**Kick-off: one-boom rock drilling rig for small tunnels**

A young equipment maker wants to supply small tunnelling contractors who still drill blast holes by hand. They need a self-propelled rock drilling rig with one boom, run by one operator. Its first rigs must be working underground soon. Plan for 60 a year, at a middle price: cost matters, but a stopped heading costs the user more.

**Drilling**
- Parallel 45 mm holes, 3 m deep, over a face 4 m wide and 4 m high from one set-up.
- In junctions and chambers, where there is room, also holes into walls and roof.
- 20 kN of thrust at the bit, and 35 kN to brace the drilling unit against the rock.
- Contractors keep their own R38 drill steel; the rig must take it.

**Site**
- 380 V at the heading, 63 kW at most, from a supply point up to 60 m away. There is no mains between headings.
- Flushing water must reach the bit at 15 bar.
- Water, rock dust and falling stones everywhere. The operator needs cover overhead.

**Travel**
- 8 km/h on the flat, and slopes of 1 in 5.
- Outside turning radius 9 m, measured at the farthest tip.
- Ready to travel: at most 12 m long and 2.1 m wide. There is 3.2 m of height along the centre line, but only 2.5 m beyond half a metre to either side, where air ducts hang.
- At most 11 t, for the low-loader.

**Upkeep**
- Sliding and turning surfaces will wear. A fitter must be able to renew them in a site workshop.

Processes, suppliers and layout are open. Tell me early which of these figures you cannot meet everywhere.

## Design

**What the face and the road ask for**

The hard part is fitting a 3 m hole and a 4 × 4 m face into a machine that still turns within 9 m. A drill, its rod and 3.4 m of travel need a feed over 5 m long, so the feed sets the length of the rig.

I put the front axle at zero. The wheelbase is 2,750 mm and the foremost tip lies 6,815 mm ahead. A rigid frame with front wheels at 35° has its turning centre 2.75/tan 35° = 3.93 m from the rear axle's middle. The tip, 9.57 m ahead of that axle, then sweeps 10.3 m: too much. I hinge the frame instead, 1,450 mm behind the front axle. At 35° the front axle runs at (1.45 cos 35° + 1.30)/sin 35° = 4.34 m and the tip at 8.1 m.

There is no mains between headings, so a 55 kW diesel drives all four wheels through a closed-loop pump and motor. Drilling on diesel would fill the face with exhaust and leave the supply unused, so a 55 kW electric motor drives the drilling pump. With 4 kW each for water pump and compressor, that makes 63 kW of motors.

**Reaching the corners**

A fixed boom with 2,750 mm between lift and tilt pins moves its wrist through only 2.75(sin 55° + sin 25°) = 3.4 m of height. A fixed one of 4 m would make the rig 12.1 m long. So the boom telescopes by 1,250 mm.

The rod lies 755 mm from the roll-over axis, and rolling the feed throws it outwards. With the boom out, lifted 55° and swung 35°, the rod gets (0.16 + 4.0 cos 55°) sin 35° + 0.755 = 2.16 m to the side. The wrist's height range is 4.9 m. An upright dump pivot turns the feed through 90°, which with the roll gives wall and roof holes.

**Two cylinders for two movements**

One lift cylinder plus one swing cylinder is the obvious boom foot. I prefer two 125/70 cylinders below and beside the boom: equal strokes lift, opposite strokes swing. At 160 bar each pushes 12,272 mm² × 16 MPa = 196 kN on a 298 mm lever. Together that is 117 kNm, which I rate at 100. One such cylinder would give 58 kNm, while I estimate 80 kNm of weight at full reach with the drill forward. At 55° the lever shrinks to 170 mm and the rating to 57 kNm. The load there is an estimated (80 − 22) cos 55° + 22 = 55 kNm, as the level feed keeps its 22. For a margin the cylinders must go to their full 210 bar, which raises that rating to 75 kNm. Swing is rated at 68 kNm.

The wrist repeats the triangle upside down with 100/50 cylinders. Pulling, they give 2 × 94 kN × 0.224 m = 42 kNm with the boom level. With the boom at 55° and the feed held level, the lever falls to 0.131 m and the torque to 25 kNm, against an estimated 22 kNm of feed weight at worst. A parallel bar linkage would have to telescope too, so encoders in the cylinders let the controller hold the feed parallel.

A bought helical actuator rolls the feed: 10.2 kNm driving, 25 kNm holding. The dump cylinder pulls 94 kN on 153 mm with the feed straight, 14.4 kNm, against an estimated 14 kNm when the extended feed lies on its side with the drill forward. That is barely enough, so the drill is drawn back first, which leaves about 4.5 kNm.

**Tubes, lugs and pivots**

Frames, lugs and boom are S355 plate and tube, cut and welded. At 60 a year cutting needs no patterns, and site workshops can repair it. A raised boom pushes along its upright pins, bending the lugs flatwise, so the swing lugs are 76 mm thick and a closed box stands behind them.

The outer boom is 208 × 188 × 14 mm. The inner tube, 160 × 140 × 16, may see 320 MPa at full reach, an estimate still to be tested. S355 would leave a tenth to yield, so this tube is 42CrMo4, quenched and tempered, and welded with preheat. Stronger steel doesn't help welds in fatigue, so their life has to be worked out before release. It slides on eight bronze pads with shims. The mouth pads float on set screws reached from outside.

The boom's main pivots are 42CrMo4 pins in flanged bushes. Pressure at foot and wrist is estimated at 90 MPa turning and 140 MPa standing, so those bushes are aluminium bronze. A flat on each locked pin's head meets a welded stop, so the wear goes into the bush.

**A feed that doubles its stroke**

A direct cylinder of 3.4 m stroke would be at least 6.8 m long when out, on a beam of 5.15 m. I use 1.7 m of stroke and double it with two 10 mm ropes. The 63 mm bore gives 3,117 mm² × 16 MPa / 2 = 24.9 kN at the drill before friction, for the 20 kN asked.

The beam is extruded 6061-T6: one die gives channel, foot flanges and guide beads in a single length. Stainless strips cover the beads, and acetal slides in milled aluminium holders run on them. A second 63 mm cylinder moves the beam 1.5 m forward and sets its spikes in the rock. At its 150 bar relief setting it pushes 46.8 kN, against 35 kN.

**Hoses that follow everything**

Six drill hoses turn round a drum on the feed cylinder's carriage, which moves half as far as the drill, so they stay taut. The boom's hoses hang in loops for the telescope. Hoses between the frames pass in arches over the hinge axis and go down under the seat.

**Standing firm, and the operator's place**

Four jacks lift the rig, the front two on outriggers. Each gives 5,027 mm² × 16 MPa = 80 kN, against 94 kN for the whole rig. The operator stands at the console to drill and sits low to drive, so the roof rides on two telescopic posts with 650 mm of travel.

Drifter, roll actuator, cylinders, axles, engine, motor, pumps and valves are bought. With first rigs due soon, I don't want to develop any of them.

**Putting it together**

Weld and bore the frames and press in the bushes. Fit axles and shafts, then join the hinge. Power units, tanks, cable reel and cab follow. The inner boom slides into the outer, the boom is pinned on, then wrist, roll head and cradle. The feed is built on a bench and lowered on. Bushes, pads and slides all come out with bolts or a press.

**Check against the brief**

- Face 4 × 4 m: met by the pivots' geometry. With the boom out, the feed rolled to the side drills the upper corners at 29° of lift and 20° of swing. Turned upside down, it drills the lower ones at -17° and 29°, with the rod about 150 mm above the floor. The hose post then clears a level floor by only 13 mm, so it must be made lower before release. How parallel the controller keeps the holes is to be tested. The feed must run forward before it tilts or rolls, so that its tail clears the boom.
- Hole depth: met, 3.4 m of travel. R38 steel and a 45 mm bit fit.
- Thrust 20 kN: the feed gives 24.9 kN before friction. By estimate the boom holds 20 in face holes from -16° to +45° of lift, which a load test must show. Beyond that the spikes must be set in the rock to take side load. **Missed in the roof:** with the boom level and out, the rig would tip at an estimated 22 kN, so the controller stops at 14.5 kN; with the boom in, at 23 kN. Roof holes must therefore be drilled with the boom in, where 23 kN covers the 20 asked; that costs more set-ups: would they suit you?
- Bracing 35 kN: within the boom's hold near the middle of the face, by estimate; further out the spikes carry the side load. But the jack feet must grip with 35/94 = 0.37 of the rig's weight, which isn't shown on wet rock; if they slip, they need spikes too. Missed in the roof, where the rig would tip. More than 23 kN there would take ballast or front jacks further forward, and the full 35 kN a stronger roll actuator too: is 23 kN enough for your roof holes?
- Wall and roof holes: the pivots' ranges turn the feed to both. Missed at one wall, where the feed hangs under its roll axis: 20 kN × 0.755 m adds to its own 14.3 kNm with the drill forward, and 29.4 kNm is over the roll actuator's 25. That takes a stronger actuator. Thrust into the other wall is to be tested.
- Water and dust: a rubber scraper guards the boom's mouth and a foam seal the electrical cabinet's door. Both are to be tested.
- Supply: 380 V met, and 70 m of cable covers the 60 m. The motors' ratings add up to the 63 kW allowed, but their losses and the battery charger come on top. The drilling pump's power regulator must be set lower to make up for that, and the draw is to be tested.
- Water at 15 bar: 66 L/min takes 1.65 kW of the pump's 4 kW. Losses in hoses, rod and pump come on top, and must be worked out before the pump is ordered. Pressure at the bit is to be tested.
- Speed: met. 933 rpm through 18:1 on 1.02 m tyres is 10 km/h, against 8.
- Slope: met. 1,500 Nm × 18 / 0.51 m = 53 kN, against 18.5 kN of slope pull.
- Turning: met, 8.1 m of 9.
- Length: met, 10.89 m of 12. Width: met, 1.83 m of 2.1, from motor shelf to jack foot with the outriggers in.
- Height: met, 2.86 m of 3.2 at the feed's hose post and 2.25 m of 2.5 at the lowered roof. That leaves about 1,030 mm over the seat, tight for a tall driver in a helmet. So before release a stop in the posts must end the roof's descent 150 mm higher, at 2.40 m: that gives 1,180 mm over the seat and leaves 500 mm of travel.
- Mass: met at 9.6 t of 11, to be confirmed on the scales.
- Overhead cover: the 6.35 mm roof is to be tested with falling loads.
- Renewable wear parts: met for the boom's bushes, pads and slides. Missed at the cylinders' plain eyes, which have no bushes: a worn eye has to be repaired or replaced with its rod or barrel. Before release these cylinders must be ordered with bushes pressed into their eyes, at some extra cost; the wall left round each bush has to be worked out. The model still lacks both these bushes and the stop in the roof posts.
- Price: not costed. Suppliers' prices and delivery times are still to be asked for.

One more limit: the roll actuator holds a dumped feed with the drill forward, an estimated 14.3 kNm, but cannot turn it. The operator must draw the drill back first.

design.py (build123d, millimetres) builds the pieces and their assembly, and ends with product, the parts list, where each made piece names the folder of its shop programs. Its other words: bodies: what moves as one, the first standing still; joins: how the copies of a body hold; joints: a tree, each at 0 in the pose drawn; stops: copies that meet at the end of a range; loops: pins that close a linkage; couples: gears, screws, belts and cables; cables: drawn only; order: each copy with the way it comes from, and how far; show: about six seconds of the product at work; carries: the load of its use; yearly: how many are made in a year; spec: the ratings, loads, sizes and flows of such a product; drives: what moves each axis; tools: tool points with their payload. Part 1 of 7:

FILE: design.py
"""Single-boom rock drilling rig. x runs to the rear from the front axle, -y is the left side, z = 0 is the floor under the jacks."""
import math
from collections import namedtuple
from functools import cache

from build123d import *


# Stock plate, bends and fits
T1, T2, T3, T5, T6, T8, T10, T13, T16, T19, T25, T32, T38, T51, T76 = 0.76, 1.9, 3.04, 4.76, 6.35, 7.94, 9.53, 12.7, 15.88, 19.05, 25.4, 31.75, 38.1, 50.8, 76.2
BEND = {T1: 3.2, T3: 4, T5: 6, T6: 8, T8: 10}  # inner radius by thickness
EDGE_BREAK, HAND_HOLE = 0.3, 100  # chamfer on the cut edges of plates and tubes too large to tumble, and the smallest round hole that has it
CORNER = 2  # radius of a thick plate's corners that a hand meets
CLEAR = {6: 6.6, 8: 9, 10: 11, 12: 13.5, 16: 17.5, 20: 22}  # ISO 273 medium
PITCH = {3: 0.5, 6: 1, 8: 1.25, 10: 1.5, 12: 1.75, 16: 2, 20: 2.5, 24: 3}
PIN_PLAY, CLIP_PIN_PLAY, END_PLAY, PRESS, BORE_CLOSES = 0.1, 0.25, 0.6, 0.09, 0.06
CLIP_END_PLAY, CLIP_SHIM = 2, 1.5  # circlip pins span tubes as rolled; a shim ring under the circlip is picked to suit
BOSS_PLAY = 0.4  # a boss is cut from peeled hollow bar, and bored once it is welded in
PIN_HEAD, CLIP_PIN_HEAD, THRUST = 10, 5, 4  # head heights; flange of a bush
PIN_FLAT, PIN_STOP, STOP_PLAY = 1, (30, 16), 0.3  # the flat on a pin's head lies this far outside its shank, against a welded block
PIN_THREAD, GREASE_DEPTH, RELIEF = 25, 55, 1.5  # depth of the M12 hole, farthest place of the cross hole, radius under the head
NIPPLE_TURN = 50  # of a grease nipple round its barrel
BUSH = {100: (115, 70), 70: (82, 45), 60: (70, 45), 50: (60, 40)}  # bore: outside, length
CIRCLIP = {25: (23.9, 1.2, 1.3), 80: (76.5, 2.5, 2.65)}  # DIN 471: groove, ring, groove width
PAD, SLIDE_PAD, PAD_PITCH, SLIDE_PAD_PITCH = (160, 76, T8), (120, 50, T8), 100, 70  # bronze, in the boom and in outriggers and posts
SHIM = T2  # each pad lies on a shim, picked from 0 to 4 thick to suit the tubes as rolled, and changed as it wears; the outer tubes have their seam scarfed
PAD_SINK, PAD_SUNK, GREASE_SLOT = 23, 2.54, (56, 10)  # screws end this far under a pad's face, and a pad is renewed after 2 of wear
PEG, PEG_DOG, PEG_HOLE, PEG_NUT = (20, 35), (15, 10), 15.5, 10  # the mouth pads float on the dog points of set screws, which are set to PAD_SUNK with any shim and locked

# Carrier
HUB, WHEELBASE, TRACK = 620, 2750, 1440
TYRE_D, TYRE_W, RIM_D, RIM_W, HUB_FACE = 1020, 260, 508, 178, 740
STUD_CIRCLE, STUDS, STUD_D, STUD_HOLE, WHEEL_BORE = 335, 10, 22, 26, 281  # ISO 4107 hub-centred wheel
FRAME, SIDE = 425, 850  # half widths over the side plates and over the fenders
INSIDE = FRAME - T25
DECK, CAB_FLOOR, TREAD, BAY_FLOOR, ENGINE_DECK, SIDE_DECK, WING = 1220, 1010, 600, 520, 1113, 1320, 1000
ENGINE_BED = ENGINE_DECK - T19
HINGE_X, HINGE_Z, FRONT_WALL, REAR_WALL = 1450, (470, 965), 1250, 1750
HINGE_GAP, KEELS = T51 + 2 * (THRUST + SHIM) + END_PLAY, (435, 405)  # KEELS: lower edges of the two frames at the hinge
HOSE_NOTCH, FLOOR_SLOT = (115, 1034), (1040, 0, 300, 230, 30)  # half width and sill in the rear wall, and the way down under the seat: all lines cross over the hinge's axis
FORK_BOSS, TONGUE_BOSS, STEER_BOSS = (100, 70), (120, BUSH[70][0]), (76, 40)
STEER_X, STEER_Z, STEER_REACH = 800, 770, 145
STEER_Y = INSIDE - STEER_REACH
HINGE_FORK = 90, REAR_WALL - HINGE_X, FRAME - 10  # radius of its nose, reach, half width
STEER_ANGLE, STEER_STOP = 35, 80  # full lock each way, and the width of the stops that end it
LOCK_Y, LOCK_Z, LOCK_REACH, LOCK_BOLT, LOCK_GAP = 355, 660, 75, 24, 19.5  # ISO 10570 frame lock
LOCK_LENGTH = REAR_WALL - FRONT_WALL - T19 - 2 * LOCK_REACH
AXLE_PAD_Y, AXLE_PAD_Z, PINION, TRUNNION_X, TRUNNION_TOP, SHAFT_HOLE = 415, 735, 330, 250, 750, 150
CARDAN_CIRCLE, DROP_FRONT, DROP_REAR = 100, 1720, 2000
CARDAN_HALF, CARDAN_YOKE, MIDSHIP_FLANGE, MIDSHIP_X, MIDSHIP_TOP = 180, 90, 1020, 1100, HUB + 57  # the two joints lie evenly about the hinge, so that their ripples cancel
WHEEL_WELL, ARCH_END, TAIL_X, TAIL_Z, TAIL_BEAM = 2200, 3350, 3955, 800, (120, 220, 10)
NOSE_X, NOSE_TOP, SLEEVE_HALF = -760, -370, 640

# Outriggers and jacks; tubes are (width, height, wall)
OUTRIGGER_SLEEVE, OUTRIGGER_BEAM, OUTRIGGER_Z, OUTRIGGER_PADS = (140, 190, 10), (100, 150, 14), (880, 690), (60, -570)
OUTRIGGER_X = NOSE_X + OUTRIGGER_SLEEVE[0] / 2
JACK_SPREAD, SPREAD_PINS, OUTRIGGER_TAIL = 1165, (590, -1055), 130
SLEEVE_PORTS, JACK_PORTS, FRAME_PORT, LAMP_PORT, PORT_D = [(555, 42), (545, -42)], (OUTRIGGER_Z[0] + 42, OUTRIGGER_Z[1] - 42), (-470, 790), 2720, 36  # ways for hoses and leads; a beam's tail stops 28 short of its hoses
JACK_BACK, JACK_PLATE, JACK_TOP, JACK_STROKE, FOOT_H, REAR_JACK_X = 75, 490, 1205, 400, 65, 3480

# Canopy and operator's place
POST, POST_SLEEVE, POST_Y, POST_FOOT, SLEEVE_TOP, POST_PINS = (100, 100, 8), (130, 130, 5), 660, 1340, 1970, (800, 2660)
CANOPY_TRAVEL, POST_PADS = (-485, 165), (POST_FOOT + 70, POST_FOOT + 400)  # on its tyres the rig stands 2250 to 2900 high; the cylinders' ends leave 1030 over the seat and 170 over the joystick
POST_X = FRONT_WALL - POST_SLEEVE[0] / 2
ROOF, ROOF_X, ROOF_HALF, ROOF_EDGE = 2845, (-90, 1600), 785, 50
CEILING, ROOF_BEAM, RAIL, RAIL_D = ROOF - T6, (100, 60, 6), (90, 600, 45), 20  # RAIL: stand-off, length, bend
ROOF_BEAM_X = 1340  # behind the backrest, out of the driver's head room
WORK_LAMP, SPOT_LAMP, REAR_LAMP = (65, 600), (85, 330), (1540, -630)
CONSOLE_X, CONSOLE_TOP, CONSOLE_Y, PANEL_Y, PANEL_TOP = 230, 2060, (-560, 60), -700, 1975  # the console is worked standing, 1050 over the floor
PANEL_X, PANEL_RIB, SIDE_GUARD_Z, CONSOLE_HOLE = (10, 690), (465, 570, 1170, 2010), (1230, 1430), 30
VALVE_BANKS, JOYSTICKS, CONSOLE_STOP = [(-475, 1560), (-475, 1830), (-110, 1700)], [(400, -120), (400, -460)], (330, 0)
SECTION_PITCH, SECTIONS = 38, [("roll-over", "dump", "extension", "left lift", "telescope", "right lift", "right wrist"),  # what each section of the three banks works
                               ("spare", "feed", "rotation", "percussion", "spare", "left wrist", "reel"),
                               ("left rear jack", "right rear jack", "left front jack", "left outrigger", "canopy", "right outrigger", "right front jack")]
SEAT_XY, SEAT_Z, STEERING_XY, DRIVING_XY = (1020, -230), 1130, (400, -290), (295, -200)
FLOOR_X, TOE, PEDALS_XY, SEAT_LEAD = 640, (300, 400), [(530, -320), (530, -130)], (780, -20)  # TOE: upper and lower end of the toe plate; brake and travel pedal
DECK_WAYS, CONSOLE_WAYS = [(105, 0, 150, 400, 40), (80, -340, 90, 90, 30)], [(-90, 1480, 120, 60, 25), (-240, 1880, 70, 70, 30)]  # hoses rise ahead of the console wall, which shields the driver
BRAKE_BLOCK_YZ, WATER_VALVE_YZ, THRUST_VALVE_YZ, ENCODER_YZ = (-420, 1340), (-625, 1360), (-228, 1490), (-450, 1560)

# Power units
MOTOR_XY, MOTOR_SHELF, MOTOR_CIRCLE, MOTOR_SPIGOT, BELL_FLANGE, BELL_H = (2050, -670), 1365, 500, 450, 16, 230
MOTOR_FLANGE, MOTOR_HOLE, MOTOR_WASHER = 26, 18.5, (17, 30, 3)  # IEC 60072 FF500 has plain holes; ISO 7089
ENGINE_X, CRANK, RADIATOR_X, WATER_PUMP_XY, COOLER_XY, COMPRESSOR_XY = 2600, 270, 3080, (2010, -560), (3130, -720), (2760, -640)
GOVERNOR_XY, START_RELAY_XY = (1815, 120), (1815, -60)
COVER_X, COVER_HALF, COVER_TOP, EXHAUST_XY = (2350, 3150), 375, 2100, (2950, 320)
HOOD_X, HOOD_TOP, VENTS, BEACON_XY = (2570, ARCH_END), 1870, (2670, 190, 4, 1410, 56, 8), (3085, -700)
OIL_TANK, OIL_TANK_XY, FUEL_TANK, FUEL_TANK_XZ = (780, 400, 560), (2880, 640), (540, 320, 390), (1985, 815)
REEL_X, REEL_Z, REEL_Y, REEL_D, REEL_CORE, REEL_SQUARE = 3640, 1390, (0, 360), 860, 450, 50
REEL_STANDS, REEL_WAY = (-40, INSIDE - T13), (42, 60)
CABINET_X, CABINET_Y, CABINET_TOP = (3600, 3900), (-660, -260), 1670
BATTERY_X, BATTERY_Y, BATTERY = 3770, (550, 725), (260, 175, 184)
BOARD, BOARD_HOLES, BOARD_YZ, STANDOFF = (140, 100, 1.6), [(x, y) for x in (-64, 0, 64) for y in (-44, 44)], (-545, 1200), 12
BOARD_INLETS, BOARD_ROW = {"stop": -56, "bus": -38, "supply": 47}, 41  # first pins of the sockets along the upper edge
BOARD_OUTLETS = {"main": -55, "water": -41.5, "air": -28, "engine": -14.5, "valves": 10, "beacon": 27, "lamps": 44}  # along the lower edge

# Boom foot. The wrist has a like triangle of pivots at about WRIST_SCALE; by the cylinders' encoders it follows the boom, and holds the feed parallel.
SUPPORT_X, SUPPORT_HALF, SUPPORT_TOP, SUPPORT_HUMP = -200, 325, 1975, 2016
SUPPORT_RIBS, SUPPORT_BACK, SUPPORT_WEBS, SUPPORT_CAPS = 240, -10, 100, (SUPPORT_TOP - T19, 1640)  # a closed box behind the swing lugs
SWING_LUG, RAM_LUG, GUSSET_Y, GUSSET_H = T76, T38, 46, 120  # a raised boom loads the lugs flatwise, with 250 and 135 kN along their pins
SWING_X, BOOM_Z, LINK, WRIST_SCALE = -320, 1830, 160, 0.75
TRIPOD_DROP, TRIPOD_HALF, TRIPOD_ARM, EYE_DROP, EYE_HALF = 300, 240, 1280, 160, 180
LIFT_X = SWING_X - LINK
Link = namedtuple("Link", "pin barrel length cheek offset nose")
FOOT_LINK, RAM_LINK = Link(70, 140, 190, T25, LINK, 70), Link(60, 100, 170, T25, LINK, 56)
WRIST_LINK, EYE_LINK = Link(60, 110, 151.4, T25, LINK * WRIST_SCALE, 68), Link(50, 80, 140, T19, LINK, 50)
FOOT_RING = 108, FOOT_LINK.barrel - END_PLAY - 2 * (THRUST + T51)  # between the lugs: diameter, length
WRIST_BARREL = 92, 190  # the wrist link's upright barrel, which passes through its cheeks

# Telescope. Its inner tube bears up to 320 MPa at full reach: it is of quenched and tempered steel, and is welded with preheat
OUTER_BOOM, OUTER_X, INNER_BOOM, INNER_X = (208, 188, 14), (-2810, -620), (160, 140, 16), (-3130, -740)
TELESCOPE_PINS = -670, -2960
COLLAR_X, REST_X, REST_TOP, HOSE_RING_X, HOSE_CLIP = (-2790, -2260), -1290, 2150, -1990, (-3050, -140, 1850)
LIFT_EYE = Vector(LIFT_X - TRIPOD_ARM, EYE_HALF, BOOM_Z - EYE_DROP)
LIFT_BALL = 2 * (EYE_HALF - OUTER_BOOM[0] / 2 - T25)
LIFT_HOOD, LIFT_WEB = (-125, 190, 74), -104  # from the eye: ends and underside of the plate that roofs its fork, and the web in front

# Wrist, roll-over and dump
TILT_X, WRIST_Z, TILT_BOSS, EYE_BOSS = -3230, 1990, (84, 60), (72, 50)
WRIST_X, HEAD_BOX = TILT_X - WRIST_LINK.offset, (BOOM_Z + 116, WRIST_Z + 55)
WRIST_TOP = WRIST_Z + TRIPOD_DROP * WRIST_SCALE
WRIST_HALF, WRIST_PLAY = 150, 1.2  # the end play takes the scatter of three tiers of welded lugs
WRIST_FORK, EYE_FORK = WRIST_BARREL[1] + 2 * THRUST + WRIST_PLAY, EYE_LINK.length + 2 * THRUST + WRIST_PLAY
WRIST_PLATE, LOW_LUG, MIDDLE_LUG, TOP_LUG = T51, T38, T51, T32  # the swing pin's and the cylinders' loads along their pins are opposed, and meet in the middle lug
EYE_RISE, CHIN_X = 140, INNER_X[0] + 25  # with the wrist tilted down and swung right over, its cylinders pass above the head plates, and its low lug ahead of them
WRIST_EYE = Vector(TILT_X + TRIPOD_ARM * WRIST_SCALE, EYE_HALF * WRIST_SCALE, WRIST_Z + EYE_RISE)
WRIST_BALL = 2 * (WRIST_EYE.Y - INNER_BOOM[0] / 2 - T25)
EAR_FOOT, EAR_BLEND = WRIST_EYE.X - 70, 80  # the front of the head plate's ear runs out under the cylinder
ROD_GUARD = -580, -45  # its ends, from the rod's pin; on the closed cylinder it stops short of the hose
ROLL_Z, ROLL_X, ROLL_CIRCLES, ROLL_VALVE_X = 2080, (-4040, -3480), (240, 280), -3760
WRIST_REACH = WRIST_X - ROLL_X[1] - WRIST_PLATE
DUMP_X, DUMP_Z, DUMP_LEVER, DUMP_LUG, DUMP_SLEEVE = -4165, 2305, (-180, 125), -5090, (150, 1960, 2352)
SPINDLE_COLLAR, SPINDLE_SPIGOT, SPINDLE_FILLET = 170, 110, 5
HEAD_HALF, HEAD_FRONT, HEAD_BOTTOM, HEAD_KNEE, HEAD_COVER, HANGER_Z = 115, -4266, 1930, 2010, (100, 2020), 1545  # HEAD_COVER: diameter, height

# Feed; heights from BEAM_Z are small numbers
BEAM_Z, BEAM_X, BEAD, BEAD_FACE, BEAM_FOOT, BEAM_WALL = 2545, (-6590, -1440), (97, 108), 21, (95, 15), (52, 64)
SCREW_PORTS = [(s * y, z) for s in (-1, 1) for y, z in ((74, BEAD[1]), (54, 17))]
KEEPERS = [-6260 + 342 * k for k in range(14)]
KEEPER_Z, CLAMP_X, CLAMP_Y, CLAMP_BOLTS, CLAMP_Z = 58, -4390, 176, (-30, 30), 58
CLAMP_HALF, COMB_X, COMB_Z, CAP_SCREWS, HOSE_SQUEEZE = 55, (-40, 40), (2718, 2938), [(0, 2792.5), (0, 2905)], 1
HOLDER, HOLDER_Y, HOLDER_SEAT, HOLDER_BOLTS, SLIDE, SLIDE_BACK = (220, 32, 66), 100, 36, 180, (140, 44), 114
HOLDER_BORE = 20, 10  # sinks the bolts' heads, which pass the hose clamp's spacers with 7 to spare
CARRIAGE_Z, CARRIAGE_HALF = BEAM_Z + BEAD[1] + HOLDER_SEAT, 135
CRADLE, CRADLE_X, CRADLE_GUIDES = (220, 100, 8), (-5700, -3490), (-5590, -3600)
CRADLE_TOP = BEAM_Z + BEAM_FOOT[1] / 2 - HOLDER_SEAT - T16
CRADLE_Z, CRADLE_BOTTOM = CRADLE_TOP - CRADLE[1] / 2, CRADLE_TOP - CRADLE[1]
EXTENSION_LUG, CRADLE_PORT, CRADLE_INLET = -6255, DUMP_X + 130, (DUMP_X + 225, -60)
BARREL_GUIDE, GUIDE_FEET = (75, 92, 136, 70), [(-57, 0), (57, 0)]  # bore, body, flange, length: it steadies the extension cylinder to the end of its stroke
DRILL_X, DRILL_CARRIAGE, MIDDLE_X, DRUM_X, DRUM_CARRIAGE = -2850, (-2560, -2030), -4775, -1570, -1680
ROD_Z, ROD_LENGTH, ROD_END, GUIDE_HOLE, FEED_STROKE = 2835, 3700, -3040, 70, 3400
FEED_Z, SHEAVE_Z, SHEAVES, SHEAVE_Y, ROPE_D = BEAM_Z + 100, BEAM_Z + 130, (-4755, -1805), 34, 10
SHEAVE_R, SHEAVE_RIM, SHEAVE_W, ROPE_GROOVE, SHEAVE_BUSH, SHEAVE_WAY = 85, 93, 20, 10.6, (80, 85), (20.5, 51)  # 17 rope diameters across; SHEAVE_WAY: its slot in a carriage
FLUSH_X, FLUSH_D = 70, 9.5  # water port of the drill, and the hole through shank, rod and bit
SADDLES, ROPE_ANCHORS, DOG_X = (-4740, -1765), (-2760, -1945), -2640
STOP_X, STOP_BOLTS, ROPE_STOP = DOG_X - FEED_STROKE, [(x, 58) for x in (-20, -90, -160)], (24, 30)
TERMINAL = 25, -85, -135  # from the plate's outer face: the ends of a rope terminal's thread, and its mouth
DRUM_R, DRUM_H, DRUM_RIM, DRUM_GROOVE, SPACER = 135, 210, 12, (14, 3), (22, 12)  # DRUM_GROOVE: depth, and room beside its hose
DRUM_SHOULDER, DRUM_PLAY = 4, 5  # hot and wet, the nylon drum grows by up to 4.7
HOSES = {"water": 28, "rotation A": 22, "percussion in": 28, "rotation B": 22, "percussion out": 28, "oil mist": 17}  # outside diameters, from the bottom lane up
COMB_LANES = [(2740 + 36 * k, d) for k, d in enumerate(HOSES.values())]
DRUM_RIB = (DRUM_H - 2 * DRUM_RIM - sum(d + DRUM_GROOVE[1] for d in HOSES.values())) / (len(HOSES) - 1)
DRUM_LANES = [(DRUM_RIM + sum(list(HOSES.values())[:k]) + k * (DRUM_GROOVE[1] + DRUM_RIB) + (d + DRUM_GROOVE[1]) / 2, d + DRUM_GROOVE[1]) for k, d in enumerate(HOSES.values())]  # middle, width

# Hydraulic cylinders. End: eye diameter, width, pin, distance to the shoulder, ball of a spherical bearing.
End = namedtuple("End", "eye width pin neck ball", defaults=[0])
Ram = namedtuple("Ram", "bore rod tube stroke closed base tip ports bare", defaults=[True, 3])  # bare: the length of rod that stays out when it is closed
LIFT_RAM = Ram(125, 70, 145, 600, 1020, End(90, RAM_LINK.barrel - END_PLAY, 50, 75), End(136, 50, 60, 95, 96), bare=120)  # closed, its barrel and hose stay behind the boom's fork
WRIST_RAM = Ram(100, 50, 115, 450, 740, End(106, 36, 50, 85, 78), End(70, EYE_LINK.barrel - END_PLAY, 40, 100))
STEER_RAM = Ram(100, 56, 115, 340, 615, End(80, 45, 40, 60), End(80, 45, 40, 60))
DUMP_RAM = Ram(100, 50, 115, 340, 735, End(72, 45, 40, 60), End(72, 45, 40, 170))
TELESCOPE_RAM = Ram(90, 56, 102, 1250, TELESCOPE_PINS[0] - TELESCOPE_PINS[1], End(60, 177, 25, 40), End(60, 125, 25, 40), False)
EXTENSION_RAM = Ram(63, 50, 73, 1500, DUMP_X - EXTENSION_LUG, End(50, 45, 25, 55), End(50, 201, 25, 40), False)
SPREAD_RAM = Ram(40, 25, 50, 380, SPREAD_PINS[0] - SPREAD_PINS[1] - 380, End(45, 117, 25, 35), End(45, 69, 25, 35), False)
CANOPY_RAM = Ram(40, 30, 50, CANOPY_TRAVEL[1] - CANOPY_TRAVEL[0], POST_PINS[1] - POST_PINS[0] + CANOPY_TRAVEL[0], End(45, 117, 25, 35), End(45, 77, 25, 35), False)
FORK = 45 + 2 * END_PLAY
HEAD_TOP = DUMP_Z - FORK / 2 - T19


FRONT, REAR, LEFT, RIGHT, DOWN, UP = (-1, 0, 0), (1, 0, 0), (0, -1, 0), (0, 1, 0), (0, 0, -1), (0, 0, 1)
CUT = Mode.SUBTRACT


def grid(width, height):
    return [(u * width / 2, v * height / 2) for u in (-1, 1) for v in (-1, 1)]


def circle(diameter, count):
    turns = [2 * math.pi * (k + 0.5) / count for k in range(count)]
    return [(diameter / 2 * math.cos(a), diameter / 2 * math.sin(a)) for a in turns]


def holes(pattern, d, centre=(0, 0)):
    return [(centre[0] + u, centre[1] + v, d) for u, v in pattern]


def rectangle(u0, u1, v0, v1, radius=0):
    return [(u0, v0, radius), (u1, v0, radius), (u1, v1, radius), (u0, v1, radius)]


def mirrored(half):
    """The whole of an outline from its half on the +u side."""
    return [*half, *[(-c[0], *c[1:]) for c in reversed(half) if c[0]]]


def nose(before, centre, radius, after):
    """The corner between two others whose rounding lies about centre."""
    a, c, b = Vector(before[:2]), Vector(centre), Vector(after[:2])
    side = math.copysign(1, (c - a).cross(b - a).Z)
    p, q = ((c - end).rotate(Axis.Z, turn * math.degrees(math.asin(radius / (c - end).length))) for end, turn in ((a, -side), (b, side)))
    apex = a + p * ((b - a).cross(q).Z / p.cross(q).Z)
    return apex.X, apex.Y, radius


def lug(radius, reach, half):
    """A round nose about the origin, tapering to a base at u = reach."""
    return [(reach, -half), (reach, half), nose((reach, half), (0, 0), radius, (reach, -half))]


def outline(corners, drilled=(), windows=(), on=Plane.XY):
    """A sketch: corners (u, v) or (u, v, radius), holes (u, v, d), windows (u, v, width, height, radius)."""
    with BuildSketch(on) as sketch:
        Polygon(*[c[:2] for c in corners], align=None)
        for u, v, radius in [c for c in corners if len(c) == 3 and c[2]]:
            fillet(sketch.vertices().sort_by_distance((u, v, 0))[0], radius)
        for u, v, d in drilled:
            with Locations((u, v)):
                Circle(d / 2, mode=CUT)
        for u, v, width, height, radius in windows:
            with Locations((u, v)):
                RectangleRounded(width, height, radius, mode=CUT)
    return sketch.sketch


def disc(diameter, drilled=(), on=Plane.XY):
    with BuildSketch(on) as sketch:
        Circle(diameter / 2)
        for u, v, d in drilled:
            with Locations((u, v)):
                Circle(d / 2, mode=CUT)
    return sketch.sketch


def folded(path, thickness, on):
    """The section of a folded sheet: one face follows the path, the metal lies to its left."""
    points = [Vector(p) for p in path]
    normals = [(b - a).normalized().rotate(Axis.Z, 90) for a, b in zip(points, points[1:])]
    face, back = [], []
    for p, before, after in zip(points, normals[:1] + normals, normals + normals[-1:]):
        q, turn = p + (before + after) * thickness / (1 + before.dot(after)), before.cross(after).Z
        radius = BEND[thickness] if abs(turn) > 1e-6 else 0
        face.append((p.X, p.Y, radius and radius + thickness * (turn > 0)))
        back.append((q.X, q.Y, radius and radius + thickness * (turn < 0)))
    return outline(face + back[::-1], on=on)


def hollow_section(size, on):
    """EN 10219 rectangular tube, with corners of twice the wall."""
    width, height, wall = size
    return outline(rectangle(-width / 2, width / 2, -height / 2, height / 2, 2 * wall), windows=[(0, 0, width - 2 * wall, height - 2 * wall, wall)], on=on)


def section(profile):
    """Half the section (radius, z) of a round piece."""
    return outline(profile, on=Plane.XZ)


def block(x0, x1, y0, y1, z0, z1, radius=0, mode=Mode.ADD):
    """Feature: a block between limits, with its upright edges rounded."""
    extrude(outline(rectangle(x0, x1, y0, y1, radius), on=Plane.XY.offset(z0)), z1 - z0, mode=mode)


def boss(start, way, length, d, mode=Mode.ADD):
    """Feature: a cylinder from a point along a direction."""
    with Locations(Plane(origin=start, z_dir=way)):
        Cylinder(d / 2, length, align=(Align.CENTER, Align.CENTER, Align.MIN), mode=mode)


def drill(starts, way, depth, d):
    """Feature: holes from these points along a direction."""
    with Locations(*[Plane(origin=p, z_dir=way) for p in starts]):
        Cylinder(d / 2, depth, align=(Align.CENTER, Align.CENTER, Align.MIN), mode=CUT)


def break_edges(sheet, size, smallest_hole=HAND_HOLE):
    """Feature: a chamfer on both faces of a flat or folded sheet, round its outline, windows and hand holes. Size 0 leaves the sheet as cut."""
    if not size:
        return
    borders, rims = {face: face.edges() for face in sheet.faces().sort_by(SortBy.AREA)}, []
    for _ in ("upper", "lower"):
        skin = [borders.popitem()]
        for face, _ in skin:  # it runs on through the bends
            for seam in face.outer_wire().edges():
                beyond = [f for f, edges in borders.items() if seam in edges and f.normal_at(seam @ 0.5).dot(face.normal_at(seam @ 0.5)) > 0.99]
                skin += [(f, borders.pop(f)) for f in beyond]
        edges = [e for _, border in skin for e in border]
        rims += [e for e in edges if edges.count(e) == 1 and not (e.is_closed and 2 * e.radius < smallest_hole)]
    chamfer(rims, size)


def break_ends(stock, axis):
    """Feature: a chamfer round both ends of a sawn length, inside and outside."""
    faces = stock.faces().sort_by(axis)
    chamfer([*faces[0].edges(), *faces[-1].edges()], EDGE_BREAK)


def level(pattern, z, centre=(0, 0)):
    return [(centre[0] + u, centre[1] + v, z) for u, v in pattern]


def across(pattern, x, centre=(0, 0)):
    return [(x, centre[0] + u, centre[1] + v) for u, v in pattern]


def along(pattern, y, centre=(0, 0)):
    return [(centre[0] + u, y, centre[1] + v) for u, v in pattern]


def facing(point, way, x_dir=None):
    """A place whose z axis points this way."""
    return Location(Plane(origin=point, z_dir=way, x_dir=x_dir or (RIGHT if abs(Vector(way).X) > 0.9 else REAR if abs(Vector(way).X) < 1e-9 else None)))


def seats(points, way, place=Location()):
    return [place * facing(p, way) for p in points]


def aimed(start, end, pin):
    """A cylinder's place: x along its rod, y along its pins."""
    way = (Vector(end) - Vector(start)).normalized()
    return Location(Plane(origin=start, x_dir=way, z_dir=way.cross(Vector(pin))))


def spot(place, point=(0, 0, 0)):
    return tuple((place * Pos(*point)).position)


def heading(place, way):
    return tuple(Vector(spot(place, way)) - place.position)


def both_sides(inner, thickness):
    """Left and right place of a plate that is drawn on the XZ plane."""
    return [Pos(0, -inner, 0), Pos(0, inner + thickness, 0)]


def stacked(z, gap, thickness):
    """Lower and upper place of two level plates round a gap."""
    return [Pos(0, 0, z - gap / 2 - thickness), Pos(0, 0, z + gap / 2)]


def span(link):
    """The room that a link's barrel takes between two lugs."""
    return link.length + 2 * THRUST + END_PLAY


# Bolt patterns
AXLE_FEET, TRUNNION_FEET, JACK_FEET, DROP_FEET = grid(240, 110), [(0, -140), (0, 140)], grid(92, 92), [(u, v + 130) for u, v in grid(300, 400)]
ENGINE_FEET, RADIATOR_FEET, PUMP_FEET, UNIT_FEET = grid(460, 560), [(0, -300), (0, 300)], [(0, -90.5), (0, 90.5)], grid(200, 150)  # PUMP_FEET: SAE C, two bolts
VALVE_FEET, SEAT_FEET, SMALL_FEET, REEL_FEET, DRILL_FEET = grid(300, 170), grid(300, 300), [(-45, 0), (45, 0)], grid(120, 120), grid(290, 190)
PEDAL_FEET, MIDSHIP_FEET, FAIRLEAD_FEET = grid(130, 90), [(0, -80), (0, 80)], grid(44, 440)
COVER_FEET = [(x, 0) for x in (COVER_X[0] + 60, sum(COVER_X) / 2, COVER_X[1] - 60)]
HOOD_FEET = [(x, SIDE_DECK - 17) for x in (HOOD_X[0] + 50, sum(HOOD_X) / 2, HOOD_X[1] - 50)]
CABINET_FEET = [(x, y) for x in (CABINET_X[0] + 60, CABINET_X[1] - 60) for y in (CABINET_Y[0] + 50, -FRAME - 50)]
DOOR_ROOM, DOOR_SCREWS = 0.6, [(CABINET_X[1] - 22, z) for z in (WING + 100, CABINET_TOP - 100)]
SWITCHGEAR = {"breaker": (-570, 1460), "starter": (-385, 1460), "charger": (-350, 1220)}
BREAKER = 120, 165, 100
POWER_GLANDS, SMALL_GLANDS = [(-570, 1610), (-385, 1610)], [(-385, 1060), (-340, 1060), (-295, 1060), (-615, 1320), (-565, 1320)]
GLAND = {63: (11, 68, 10.3, 43, 70, 5, 37), 25: (9, 29, 6.5, 27, 30, 3.5, 17)}  # EN 62444: thread length, spanner, hexagon, height, locknut's spanner and thickness, bore
DOOR_FRAME, DOOR_SEAL, EARTH_BOSS = 18, 6, 5  # width of the cabinet's rim; foam, squeezed to 4; height
CABINET_STOP, BATTERY_BOLTS = (3820, 1560), [(BATTERY_X, BATTERY_Y[0] - 102), (BATTERY_X, BATTERY_Y[1] + 102)]
SENSORS, ISOLATOR_XY = {"gas": (-600, 1850), "radio": (-300, 1995), "junction": (-100, 1930)}, (3495, 720)
MOUTH, SCRAPER_SCREWS, SCRAPER, SCRAPER_SLEEVE = rectangle(-119, 119, -109, 109, 10), grid(212, 192), 5, (13, 4)
ROLL_BOLTS = [circle(d, 12) for d in ROLL_CIRCLES]
HOLDER_FEET = grid(HOLDER_BOLTS, 2 * HOLDER_Y + HOLDER[1])
BUSH_SLEEVE = 11, 10, 17, 1.5  # body and flange of the steel sleeves that keep the bolts' preload off the plastic
SADDLE_FEET, LAMP_FEET, BUSH_FEET = [(-20, 0), (20, 0)], [(0, -16), (0, 16)], [(0, -45), (0, 45)]


def tank_feet(size):
    return grid(size[0] - 100, size[1] + 50) if size == FUEL_TANK else grid(size[0] + 50, size[1] - 100)


# Places of links, cylinders and units; of two, the left one comes first
SIDES = (-1, 1)
TURNED = Rot(0, 0, 180)
FRONT_AXLE, REAR_AXLE = Pos(0, 0, HUB), Pos(WHEELBASE, 0, HUB) * TURNED
HUBS = [facing((x, 0, HUB), (0, s, 0)) for x in (0, WHEELBASE) for s in SIDES]
TRUNNIONS = [Pos(WHEELBASE + s * TRUNNION_X, 0, HUB) for s in SIDES]
OUTRIGGERS = [Pos(OUTRIGGER_X, 0, z) * turn for z, turn in zip(OUTRIGGER_Z, (Location(), Rot(180, 0, 0)))]
JACKS = [Pos(x, s * y, 0) * Rot(0, 0, 90 - 90 * s) for x, y in ((OUTRIGGER_X, JACK_SPREAD), (REAR_JACK_X, FRAME + JACK_BACK)) for s in SIDES]
POSTS = [Pos(POST_X, s * POST_Y, 0) for s in SIDES]
MOTOR = Pos(*MOTOR_XY, MOTOR_SHELF + T19)
ENGINE = Pos(ENGINE_X, 0, ENGINE_DECK)
TRAVEL_PUMP = ENGINE * facing((-400, 0, CRANK), FRONT, UP)
MAIN_PUMP = MOTOR * facing((0, 0, BELL_FLANGE - BELL_H), DOWN)
BOX_UNITS = [Pos(*WATER_PUMP_XY, BAY_FLOOR + T13), Pos(*COOLER_XY, SIDE_DECK + T13), Pos(*COMPRESSOR_XY, SIDE_DECK + T13)]
TANKS = [Pos(*OIL_TANK_XY, SIDE_DECK + T13), facing((FUEL_TANK_XZ[0], FRAME, FUEL_TANK_XZ[1]), RIGHT, UP)]
REEL_UNITS = [facing((REEL_X, REEL_STANDS[0], REEL_Z), LEFT), facing((REEL_X, REEL_STANDS[1] + T13, REEL_Z), RIGHT)]
GEAR = {name: facing((CABINET_X[0] + T5, *yz), REAR) for name, yz in {**SWITCHGEAR, "board": BOARD_YZ}.items()}
VALVES = [facing((CONSOLE_X, *yz), FRONT) for yz in VALVE_BANKS]
CONTROLS, BEACON = [Pos(*xy, CONSOLE_TOP) * Rot(0, 0, 90) for xy in (*JOYSTICKS, STEERING_XY)], Pos(*BEACON_XY, HOOD_TOP)
PLATE_UNITS = [facing((CONSOLE_X + T13, *yz), REAR) for yz in SENSORS.values()] + [Pos(*ISOLATOR_XY, WING)]
DRIVING_PANEL, PEDALS = Pos(*DRIVING_XY, CONSOLE_TOP) * Rot(0, 0, 90), [Pos(*xy, CAB_FLOOR) for xy in PEDALS_XY]
BRAKE_BLOCK, WATER_VALVE, THRUST_VALVE = (facing((CONSOLE_X, *yz), FRONT) for yz in (BRAKE_BLOCK_YZ, WATER_VALVE_YZ, THRUST_VALVE_YZ))
ENCODER_MODULE = facing((CONSOLE_X + T13, *ENCODER_YZ), REAR)
GOVERNOR, START_RELAY = (Pos(*xy, ENGINE_DECK) * Rot(0, 0, 90) for xy in (GOVERNOR_XY, START_RELAY_XY))
SAFETY_RELAY = facing((3815, CABINET_Y[1] - T5, 1450), LEFT, UP)
BREAKER_HANDLE = facing((CABINET_X[1] + BEND[T3] + T3, *SWITCHGEAR["breaker"]), REAR)
FAIRLEAD = Pos(TAIL_X + TAIL_BEAM[0] / 2, sum(REEL_Y) / 2, TAIL_Z + TAIL_BEAM[1] / 2)
SHEET_UNITS = [*CONTROLS, *[GEAR[name] for name in SWITCHGEAR], BEACON, DRIVING_PANEL, SAFETY_RELAY, BREAKER_HANDLE]
# Weld nuts, by the sheet that they sit behind
NUTS_6 = {"Console top-1": [n for p in (*CONTROLS, DRIVING_PANEL) for n in seats(level(SMALL_FEET, -T5), DOWN, p)], "Hood-1": seats(level(SMALL_FEET, -T3), DOWN, BEACON),
          "Cabinet shell-1": [n for p in (*[GEAR[name] for name in SWITCHGEAR], SAFETY_RELAY) for n in seats(level(SMALL_FEET, -T5), DOWN, p)]
          + [n for y, s in zip(CABINET_Y, SIDES) for n in seats(along(DOOR_SCREWS, y - s * T5), (0, -s, 0))], "Cabinet door-1": seats(level(SMALL_FEET, -T3), DOWN, BREAKER_HANDLE),
          **{f"Engine cover side-{k + 1}": seats(along(COVER_FEET, s * COVER_HALF, (0, COVER_TOP - 35)), (0, -s, 0)) for k, s in enumerate(SIDES)}}
NUTS_8 = {"Seat stand-1": seats(level(SEAT_FEET, SEAT_Z - T5, SEAT_XY), DOWN), "Fender skirt-1": seats(along(HOOD_FEET, -SIDE), RIGHT)}
# Earth studs and the pieces that they are welded to; each lug points along x of its place
EARTHS = [("Cabinet shell-1", facing((CABINET_X[0] + T5, -520, 1090), REAR, LEFT)), ("Cabinet door-1", facing((CABINET_X[1] + BEND[T3], -520, 1120), FRONT, DOWN)),
          ("Cabinet shell-1", facing((3700, CABINET_Y[1], 1150), RIGHT, DOWN)), ("Reel stand-1", facing((3800, REEL_STANDS[0], 1100), LEFT, DOWN)),
          ("Rear wall-1", facing((REAR_WALL, -130, 710), FRONT, DOWN)), ("Front wall-1", facing((FRONT_WALL + T19, -130, 710), REAR, DOWN)),
          ("Cabinet floor-1", facing((3760, -540, WING + T5), UP, REAR))]
STOPS = [Pos(*CONSOLE_STOP, CONSOLE_TOP), facing((CABINET_STOP[0], CABINET_Y[0], CABINET_STOP[1]), LEFT)]
LAMPS = [Pos(x, s * y, CEILING) for x, y in (WORK_LAMP, SPOT_LAMP) for s in SIDES] + [Pos(*REAR_LAMP, CEILING) * TURNED]

# A cross link has its barrel on z and its cheeks toward -x.
FOOT = Pos(SWING_X, 0, BOOM_Z)
WRIST = Pos(TILT_X, 0, WRIST_Z) * Rot(90, 0, 0)
LIFT_EYES = [Vector(LIFT_EYE.X, s * LIFT_EYE.Y, LIFT_EYE.Z) for s in SIDES]
WRIST_EYES = [Vector(WRIST_EYE.X, s * WRIST_EYE.Y, WRIST_EYE.Z) for s in SIDES]
RAM_LINKS = [Pos(SWING_X, s * TRIPOD_HALF, BOOM_Z - TRIPOD_DROP) * Rot(0, 0, s * math.degrees(math.atan2(TRIPOD_HALF - EYE_HALF, LINK + TRIPOD_ARM))) for s in SIDES]
EYE_LINKS = [Pos(WRIST_X, s * WRIST_HALF, WRIST_TOP) * Rot(0, 0, 180 - s * math.degrees(math.atan2(WRIST_HALF - WRIST_EYE.Y, WRIST_EYE.X - WRIST_X))) for s in SIDES]

Stroke = namedtuple("Stroke", "barrel rod out")


def stroke(ram, base, tip, pin):
    """Where a cylinder's barrel and rod lie between two pins, and how far the rod is out."""
    place, out = aimed(base, tip, pin), (Vector(tip) - Vector(base)).length - ram.closed
    return Stroke(place, place * Pos(out, 0, 0), out)


LIFT = [stroke(LIFT_RAM, spot(link, (-LINK, 0, 0)), eye, heading(link, LEFT)) for link, eye in zip(RAM_LINKS, LIFT_EYES)]
TILT = [stroke(WRIST_RAM, eye, spot(link, (-EYE_LINK.offset, 0, 0)), heading(link, RIGHT)) for link, eye in zip(EYE_LINKS, WRIST_EYES)]
STEER_PINS = [(STEER_X, STEER_Y, STEER_Z), (REAR_WALL - STEER_REACH, STEER_Y, STEER_Z)]
DUMP_PINS = [(DUMP_LUG, 0, DUMP_Z), (DUMP_X + DUMP_LEVER[0], DUMP_LEVER[1], DUMP_Z)]
LOCK_BOLTS = [(FRONT_WALL + T19 + LOCK_REACH, y, LOCK_Z) for y in (LOCK_Y, LOCK_Y + LOCK_LENGTH)]  # the bar is stowed along the front wall; swung to the rear wall's lugs, it locks the hinge
LOCK_LUGS = [Pos(x, y, 0) * TURNED for x, y, _ in LOCK_BOLTS] + [Pos(REAR_WALL - LOCK_REACH, LOCK_Y, 0)]
CARDAN_JOINTS = [Pos(HINGE_X + s * CARDAN_HALF, 0, HUB) for s in (1, -1)]
STEER, DUMP = stroke(STEER_RAM, *STEER_PINS, UP), stroke(DUMP_RAM, *DUMP_PINS, DOWN)
TELESCOPE = stroke(TELESCOPE_RAM, *[(x, 0, BOOM_Z) for x in TELESCOPE_PINS], LEFT)
EXTENSION = stroke(EXTENSION_RAM, (EXTENSION_LUG, 0, CRADLE_Z), (DUMP_X, 0, CRADLE_Z), RIGHT)
SPREAD = [stroke(SPREAD_RAM, *[spot(place, (0, y, 0)) for y in SPREAD_PINS], REAR) for place in OUTRIGGERS]
CANOPY = [stroke(CANOPY_RAM, *[spot(place, (0, 0, z)) for z in POST_PINS], RIGHT) for place in POSTS]
BOOM_FACES = [Pos(0, 0, BOOM_Z) * Rot(turn, 0, 0) for turn in (0, 90, 180, 270)]
PAD_X = (OUTER_X[0] + PAD[0] / 2 + 30, INNER_X[1] - PAD[0] / 2 - 10)
MOUTH_PADS = [face * Pos(PAD_X[0], 0, OUTER_BOOM[1 - k % 2] / 2 - OUTER_BOOM[2] - SHIM - PAD[2]) for k, face in enumerate(BOOM_FACES)]
TAIL_PADS = [face * Pos(PAD_X[1], 0, INNER_BOOM[1 - k % 2] / 2 + SHIM) for k, face in enumerate(BOOM_FACES)]
PAD_FEET, SLIDE_PAD_FEET = ([(s * pitch / 2, 0) for s in SIDES] for pitch in (PAD_PITCH, SLIDE_PAD_PITCH))
PAD_NIPPLES = [face * Pos(x, 0, OUTER_BOOM[1 - k % 2] / 2) for x in PAD_X for k, face in enumerate(BOOM_FACES)]  # one to each pad's slot; the tail pads are greased with the boom in
BEAM_FACES = [facing((0, y, 0), way, RIGHT) * Pos(0, 0, OUTRIGGER_BEAM[way[0] == 0] / 2) for y in OUTRIGGER_PADS for way in (FRONT, UP, REAR, DOWN)]
POST_FACES = [facing((0, 0, z), way, UP) * Pos(0, 0, POST[0] / 2) for way in (FRONT, REAR, LEFT, RIGHT) for z in POST_PADS]
# The right post has pads fore and aft only, and finds its own place sideways
SLIDE_PADS = {**{f"Outrigger beam-{k + 1}": [place * face for face in BEAM_FACES] for k, place in enumerate(OUTRIGGERS)},
              "Canopy post-1": [POSTS[0] * face for face in POST_FACES], "Canopy post-2": [POSTS[1] * face for face in POST_FACES[:4]]}
# A slide holder has its origin in the beam's middle plane at the guide's height, its pocket toward -y and its seat on top.
CARRIAGE_HOLDERS = [Pos(x, 0, BEAM_Z + BEAD[1]) * Rot(0, 0, 90 - 90 * s) for x in (*DRILL_CARRIAGE, MIDDLE_X, DRUM_CARRIAGE) for s in SIDES]
CRADLE_HOLDERS = [Pos(x, 0, BEAM_Z + BEAM_FOOT[1] / 2) * Rot(0, 180, 0) * Rot(0, 0, 90 - 90 * s) for x in CRADLE_GUIDES for s in SIDES]
STRIP_LENGTH = (BEAM_X[1] - BEAM_X[0]) / 2
STRIPS = [Pos(sum(BEAM_X) / 2 + k * STRIP_LENGTH / 2, 0, BEAM_Z + BEAD[1]) * Rot(0, 0, 90 - 90 * s) for k in SIDES for s in SIDES]
KEEPER_PLACES = [Pos(x, 0, BEAM_Z + KEEPER_Z) * Rot(0, 0, 90 + 90 * s) * Pos(0, -BEAM_WALL[1], 0) for s in SIDES for x in KEEPERS]
SHEAVE_PLACES = [facing((x, s * SHEAVE_Y, SHEAVE_Z), (0, s, 0)) for x, s in zip(SHEAVES, SIDES)]
ROPE_ENDS = [facing((BEAM_X[1] + T19, -SHEAVE_Y, SHEAVE_Z - SHEAVE_R), REAR), facing((BEAM_X[0] - T25, SHEAVE_Y, SHEAVE_Z - SHEAVE_R), FRONT)]
ROPE_STOPS = [facing((x, s * SHEAVE_Y, SHEAVE_Z + SHEAVE_R), (-s, 0, 0)) for x, s in zip(ROPE_ANCHORS, SIDES)]
ANCHORS = [Pos(x, s * SHEAVE_Y, 0) * Rot(0, 0, 90 - 90 * s) * side for x, s in zip(ROPE_ANCHORS, SIDES) for side in both_sides((ROPE_D + 1) / 2, T13)]
CARRIAGE_TOP, DRILL_SEAT = CARRIAGE_Z + T16, CARRIAGE_Z + T25
DRUM, AXLE_END = (Pos(DRUM_X, 0, CARRIAGE_TOP + DRUM_SHOULDER + z) for z in (0, DRUM_H + DRUM_PLAY))
GUIDE_X = MIDDLE_X - HOLDER[0] / 2
DRILL_BOLT_X = sum(DRILL_CARRIAGE) / 2
# Barrels and rings that carry a grease nipple: place and diameter
GREASED = {"Foot link barrel-1": (FOOT, FOOT_LINK.barrel), "Wrist link barrel-1": (WRIST, WRIST_LINK.barrel),
           **{f"Cylinder link barrel-{k + 1}": (place, RAM_LINK.barrel) for k, place in enumerate(RAM_LINKS)}, **{f"Eye link barrel-{k + 1}": (place, EYE_LINK.barrel) for k, place in enumerate(EYE_LINKS)},
           "Foot ring-1": (Pos(LIFT_X, 0, BOOM_Z) * Rot(90, 0, 90 - NIPPLE_TURN), FOOT_RING[0]), "Wrist swing barrel-1": (Pos(WRIST_X, 0, WRIST_Z) * Rot(0, 0, 90 - NIPPLE_TURN), WRIST_BARREL[0]),
           "Dump sleeve-1": (Pos(DUMP_X, 0, sum(DUMP_SLEEVE[1:]) / 2) * Rot(0, 0, 180 - NIPPLE_TURN), DUMP_SLEEVE[0])}

Pivot = namedtuple("Pivot", "d grip heads forks")


def pivot(d, grip, middles, locks=()):
    """Pins through a fork of this width: each is given by its middle and the side of its head, and if it is locked, by the way that its flat faces and the piece that carries its stop."""
    middles = list(middles)
    turns = [Vector(toward).cross(Vector(way)) for (_, way), (toward, _) in zip(middles, locks)] or [None] * len(middles)
    return Pivot(d, grip, [facing(point, way, turn) * Pos(0, 0, grip / 2) for (point, way), turn in zip(middles, turns)], [fork for _, fork in locks])


# Pins with a bolted end washer; those in the carrier are. A stop keeps each from turning in its fork, so that only the bushes wear
PIVOTS = {
    "Hinge pin": pivot(70, HINGE_GAP + 2 * T25, zip([(HINGE_X, 0, z) for z in HINGE_Z], (DOWN, UP)), [(REAR, f"Fork boss-{k}") for k in (1, 4)]),
    "Steering pin": pivot(40, FORK + 2 * T19, zip(STEER_PINS, (UP, DOWN)), [(FRONT, "Steering boss-2"), (REAR, "Steering lug-1")]),
    "Swing pin": pivot(70, span(FOOT_LINK) + 2 * SWING_LUG, [(spot(FOOT), UP)], [(REAR, "Swing lug-2")]),
    "Lift pin": pivot(70, FOOT_LINK.barrel + 2 * T25, [((LIFT_X, 0, BOOM_Z), LEFT)], [(REAR, "Foot link cheek-1")]),
    "Cylinder link pin": pivot(RAM_LINK.pin, span(RAM_LINK) + 2 * RAM_LUG, [(spot(link), UP) for link in RAM_LINKS], [(REAR, f"Cylinder lug-{k}") for k in (2, 4)]),
    "Cylinder base pin": pivot(50, RAM_LINK.barrel + 2 * RAM_LINK.cheek, [(spot(ram.barrel), heading(link, (0, s, 0))) for ram, link, s in zip(LIFT, RAM_LINKS, SIDES)],
                               [(heading(link, REAR), f"Cylinder link cheek-{k}") for link, k in zip(RAM_LINKS, (1, 4))]),
    "Lift eye pin": pivot(60, LIFT_BALL + 2 * T25, [(eye, (0, s, 0)) for eye, s in zip(LIFT_EYES, SIDES)], [(FRONT, f"Lift outer lug-{k}") for k in (1, 2)]),
    "Tilt pin": pivot(60, INNER_BOOM[0] + 2 * T25, [(spot(WRIST), LEFT)], [(REAR, "Tilt boss-1")]),
    "Wrist swing pin": pivot(60, LOW_LUG + WRIST_FORK + MIDDLE_LUG, [((WRIST_X, 0, WRIST_Z + (MIDDLE_LUG - LOW_LUG) / 2), UP)], [(FRONT, "Wrist middle lug-1")]),
    "Wrist link pin": pivot(EYE_LINK.pin, MIDDLE_LUG + EYE_FORK + TOP_LUG, [(spot(link, (0, 0, (TOP_LUG - MIDDLE_LUG) / 2)), UP) for link in EYE_LINKS], [(FRONT, "Wrist link lug-1")] * 2),
    "Wrist rod pin": pivot(40, EYE_LINK.barrel + 2 * EYE_LINK.cheek, [(spot(link, (-EYE_LINK.offset, 0, 0)), heading(link, (0, -s, 0))) for link, s in zip(EYE_LINKS, SIDES)],
                           [(heading(link, REAR), f"Eye link cheek-{k}") for link, k in zip(EYE_LINKS, (2, 3))]),
    "Wrist eye pin": pivot(50, 2 * WRIST_EYE.Y + WRIST_BALL, [((WRIST_EYE.X, 0, WRIST_EYE.Z), LEFT)]),  # its head lies on a ball, which does the turning
    "Dump pin": pivot(40, FORK + 2 * T19, [(p, DOWN) for p in DUMP_PINS], [(FRONT, "Dump lug-1"), (REAR, "Dump lever-1")]),
}
GREASED_PINS = ("Hinge pin", "Steering pin", "Cylinder base pin", "Wrist rod pin", "Dump pin")  # the others run in greased barrels, or lie in sealed ball eyes
PIN_STOPS = [(fork, head * Pos(0, p.d / 2 + PIN_FLAT + STOP_PLAY, 0)) for p in PIVOTS.values() for head, fork in zip(p.heads, p.forks)]

# Pins with a circlip
CLIP_PIVOTS = {
    "Sleeve pin": pivot(25, OUTRIGGER_SLEEVE[0], [(spot(place, (0, SPREAD_PINS[0], 0)), FRONT) for place in OUTRIGGERS]),
    "Outrigger pin": pivot(25, OUTRIGGER_BEAM[0], [(spot(place, (0, SPREAD_PINS[1], 0)), FRONT) for place in OUTRIGGERS]),
    "Canopy base pin": pivot(25, POST_SLEEVE[1], [(spot(place, (0, 0, POST_PINS[0])), (0, s, 0)) for place, s in zip(POSTS, SIDES)]),
    "Post pin": pivot(25, POST[1], [(spot(place, (0, 0, POST_PINS[1])), (0, s, 0)) for place, s in zip(POSTS, SIDES)]),
    "Telescope base pin": pivot(25, OUTER_BOOM[0], [((TELESCOPE_PINS[0], 0, BOOM_Z), LEFT)]),
    "Telescope rod pin": pivot(25, INNER_BOOM[0] + 2 * T25, [((TELESCOPE_PINS[1], 0, BOOM_Z), LEFT)]),
    "Cradle pin": pivot(25, CRADLE[0] + 2 * T6, [((DUMP_X, 0, CRADLE_Z), LEFT)]),
    "Extension pin": pivot(25, FORK + 2 * T16, [((EXTENSION_LUG, 0, CRADLE_Z), LEFT)]),
}


def pin_ends(pivots, d=None):
    """Where each pin, or each of one diameter, comes out of its fork; z points outward."""
    play = CLIP_END_PLAY if pivots is CLIP_PIVOTS else END_PLAY
    return [head * Pos(0, 0, -p.grip - play) * Rot(180, 0, 0) for p in pivots.values() if d in (None, p.d) for head in p.heads]


def barrel_ends(place, link):
    return [place * turn * Pos(0, 0, link.length / 2) for turn in (Location(), Rot(180, 0, 0))]


def nipple_seat(outside):
    return Rot(0, 0, NIPPLE_TURN) * facing((outside / 2, 0, 0), REAR)


def cheeks(place, link):
    return [place * side for side in both_sides(link.barrel / 2, link.cheek)]


# ---------------------------------------------------------------- pins, bushes and cross links
def grease_way(name):
    return -min(GREASE_DEPTH, round(PIVOTS[name].grip / 2))


def nipple_hole(outside, inside):
    """Feature: M10 x 1 through a barrel's wall."""
    seat = nipple_seat(outside)
    drill([seat.position], heading(seat, DOWN), (outside - inside) / 2 + 3, 10)


def pin(name):
    d, grip, _, locked = PIVOTS[name]
    r, end = (d - PIN_PLAY) / 2, -grip - END_PLAY
    with BuildPart() as part:
        corners = [(0, end), (r - 2, end), (r, end + 2), (r, 0), (d / 2 + 8, 0), (d / 2 + 8, PIN_HEAD - 1), (d / 2 + 7, PIN_HEAD), (0, PIN_HEAD)]
        revolve(outline(corners, [(r, -RELIEF, 2 * RELIEF)], on=Plane.XZ), Axis.Z)
        if locked:
            block(-d, d, d / 2 + PIN_FLAT, d, 0, PIN_HEAD, mode=CUT)
        drill([(0, 0, end)], UP, PIN_THREAD, 12)  # M12 for the end washer
        if name in GREASED_PINS:  # M10 x 1 for the nipple, and the grease way
            drill([(0, 0, PIN_HEAD)], DOWN, 8, 10)
            drill([(0, 0, PIN_HEAD)], DOWN, PIN_HEAD - grease_way(name) + 3, 9)
            drill([(r, 0, grease_way(name))], FRONT, r, 5)
    return part.part


def clip_pin(name):
    d, grip, *_ = CLIP_PIVOTS[name]
    r, (groove, _, width), seat = (d - CLIP_PIN_PLAY) / 2, CIRCLIP[d], -grip - CLIP_END_PLAY
    with BuildPart() as part:
        revolve(section([(0, seat - 6), (r - 1, seat - 6), (r, seat - 5), (r, 0), (d / 2 + 5, 0), (d / 2 + 5, CLIP_PIN_HEAD - 1), (d / 2 + 4, CLIP_PIN_HEAD), (0, CLIP_PIN_HEAD)]), Axis.Z)
        revolve(section(rectangle(groove / 2, r + 1, seat - width, seat)), Axis.Z, mode=CUT)
    return part.part


def make_pin_stop():
    with BuildPart() as part:
        block(-PIN_STOP[0] / 2, PIN_STOP[0] / 2, 0, PIN_STOP[1], 0, T10, 2)
    return part.part


def make_hinge_shim():  # picked from 0 to 4 thick once the frames are joined
    with BuildPart() as part:
        extrude(disc(FORK_BOSS[0], [(0, 0, FORK_BOSS[1] + 0.5)]), SHIM)
    return part.part


def end_washer(d):
    with BuildPart() as part:
        extrude(disc(d + 16, [(0, 0, CLEAR[12])]), T6)
    return part.part


def bush(d, length=None, lead=1):
    """Flanged bronze bush, pressed in up to its flange; pressing closes its bore to size."""
    outer, length = (BUSH[d][0] + PRESS) / 2, length or BUSH[d][1]
    rim, bore = BUSH[d][0] / 2 + 8, (d + BORE_CLOSES) / 2
    with BuildPart() as part:
        revolve(section([(bore, -length), (outer - 1, -length), (outer, 1 - length), (outer, 0), (rim, 0), (rim, THRUST), (bore + lead, THRUST), (bore, THRUST - lead)]), Axis.Z)
    return part.part


def barrel(d, outside, length):
    """A tube with a seat for a bush at each end; the room between them holds grease."""
    seat, depth, end = BUSH[d][0] / 2, BUSH[d][1] + 1, length / 2
    half = [(seat - 2, end - depth), (seat, end - depth), (seat, end - 1), (seat + 1, end), (outside / 2 - 1, end), (outside / 2, end - 1)]
    with BuildPart() as part:
        revolve(section(half + [(r, -z) for r, z in reversed(half)]), Axis.Z)
        nipple_hole(outside, 2 * seat - 4)
    return part.part


def grease_ring(d, outside, length):
    """Closes the room between two bushed lugs, so that one nipple feeds both."""
    with BuildPart() as part:
        extrude(disc(outside, [(0, 0, BUSH[d][0] + 2)]), length / 2, both=True)
        nipple_hole(outside, BUSH[d][0] + 2)
    return part.part


def cheek(link, hole=None):
    half, back = min(link.length / 2 - 4, link.nose + 15), link.barrel / 4
    with BuildPart() as part:
        corners = [(back, -half, 8), (back, half, 8), nose((back, half), (-link.offset, 0), link.nose - 4, (back, -half))]
        extrude(outline(corners, [(-link.offset, 0, hole or link.pin)], on=Plane.XZ), link.cheek)
    return part.part


def pivot_lug(d, radius, reach, half, thickness, edge=0):
    with BuildPart() as part:
        extrude(outline(lug(radius, reach, half), [(0, 0, d)]), thickness)
        break_edges(part, edge)
    return part.part


def make_foot_link_barrel(): return barrel(*FOOT_LINK[:3])
def make_foot_link_cheek(): return cheek(FOOT_LINK)
def make_cylinder_link_barrel(): return barrel(*RAM_LINK[:3])
def make_cylinder_link_cheek(): return cheek(RAM_LINK, LIFT_RAM.base.pin)
def make_wrist_link_barrel(): return barrel(*WRIST_LINK[:3])
def make_wrist_link_cheek(): return cheek(WRIST_LINK, WRIST_BARREL[0] + BOSS_PLAY)
def make_eye_link_barrel(): return barrel(*EYE_LINK[:3])
def make_eye_link_cheek(): return cheek(EYE_LINK, WRIST_RAM.tip.pin)
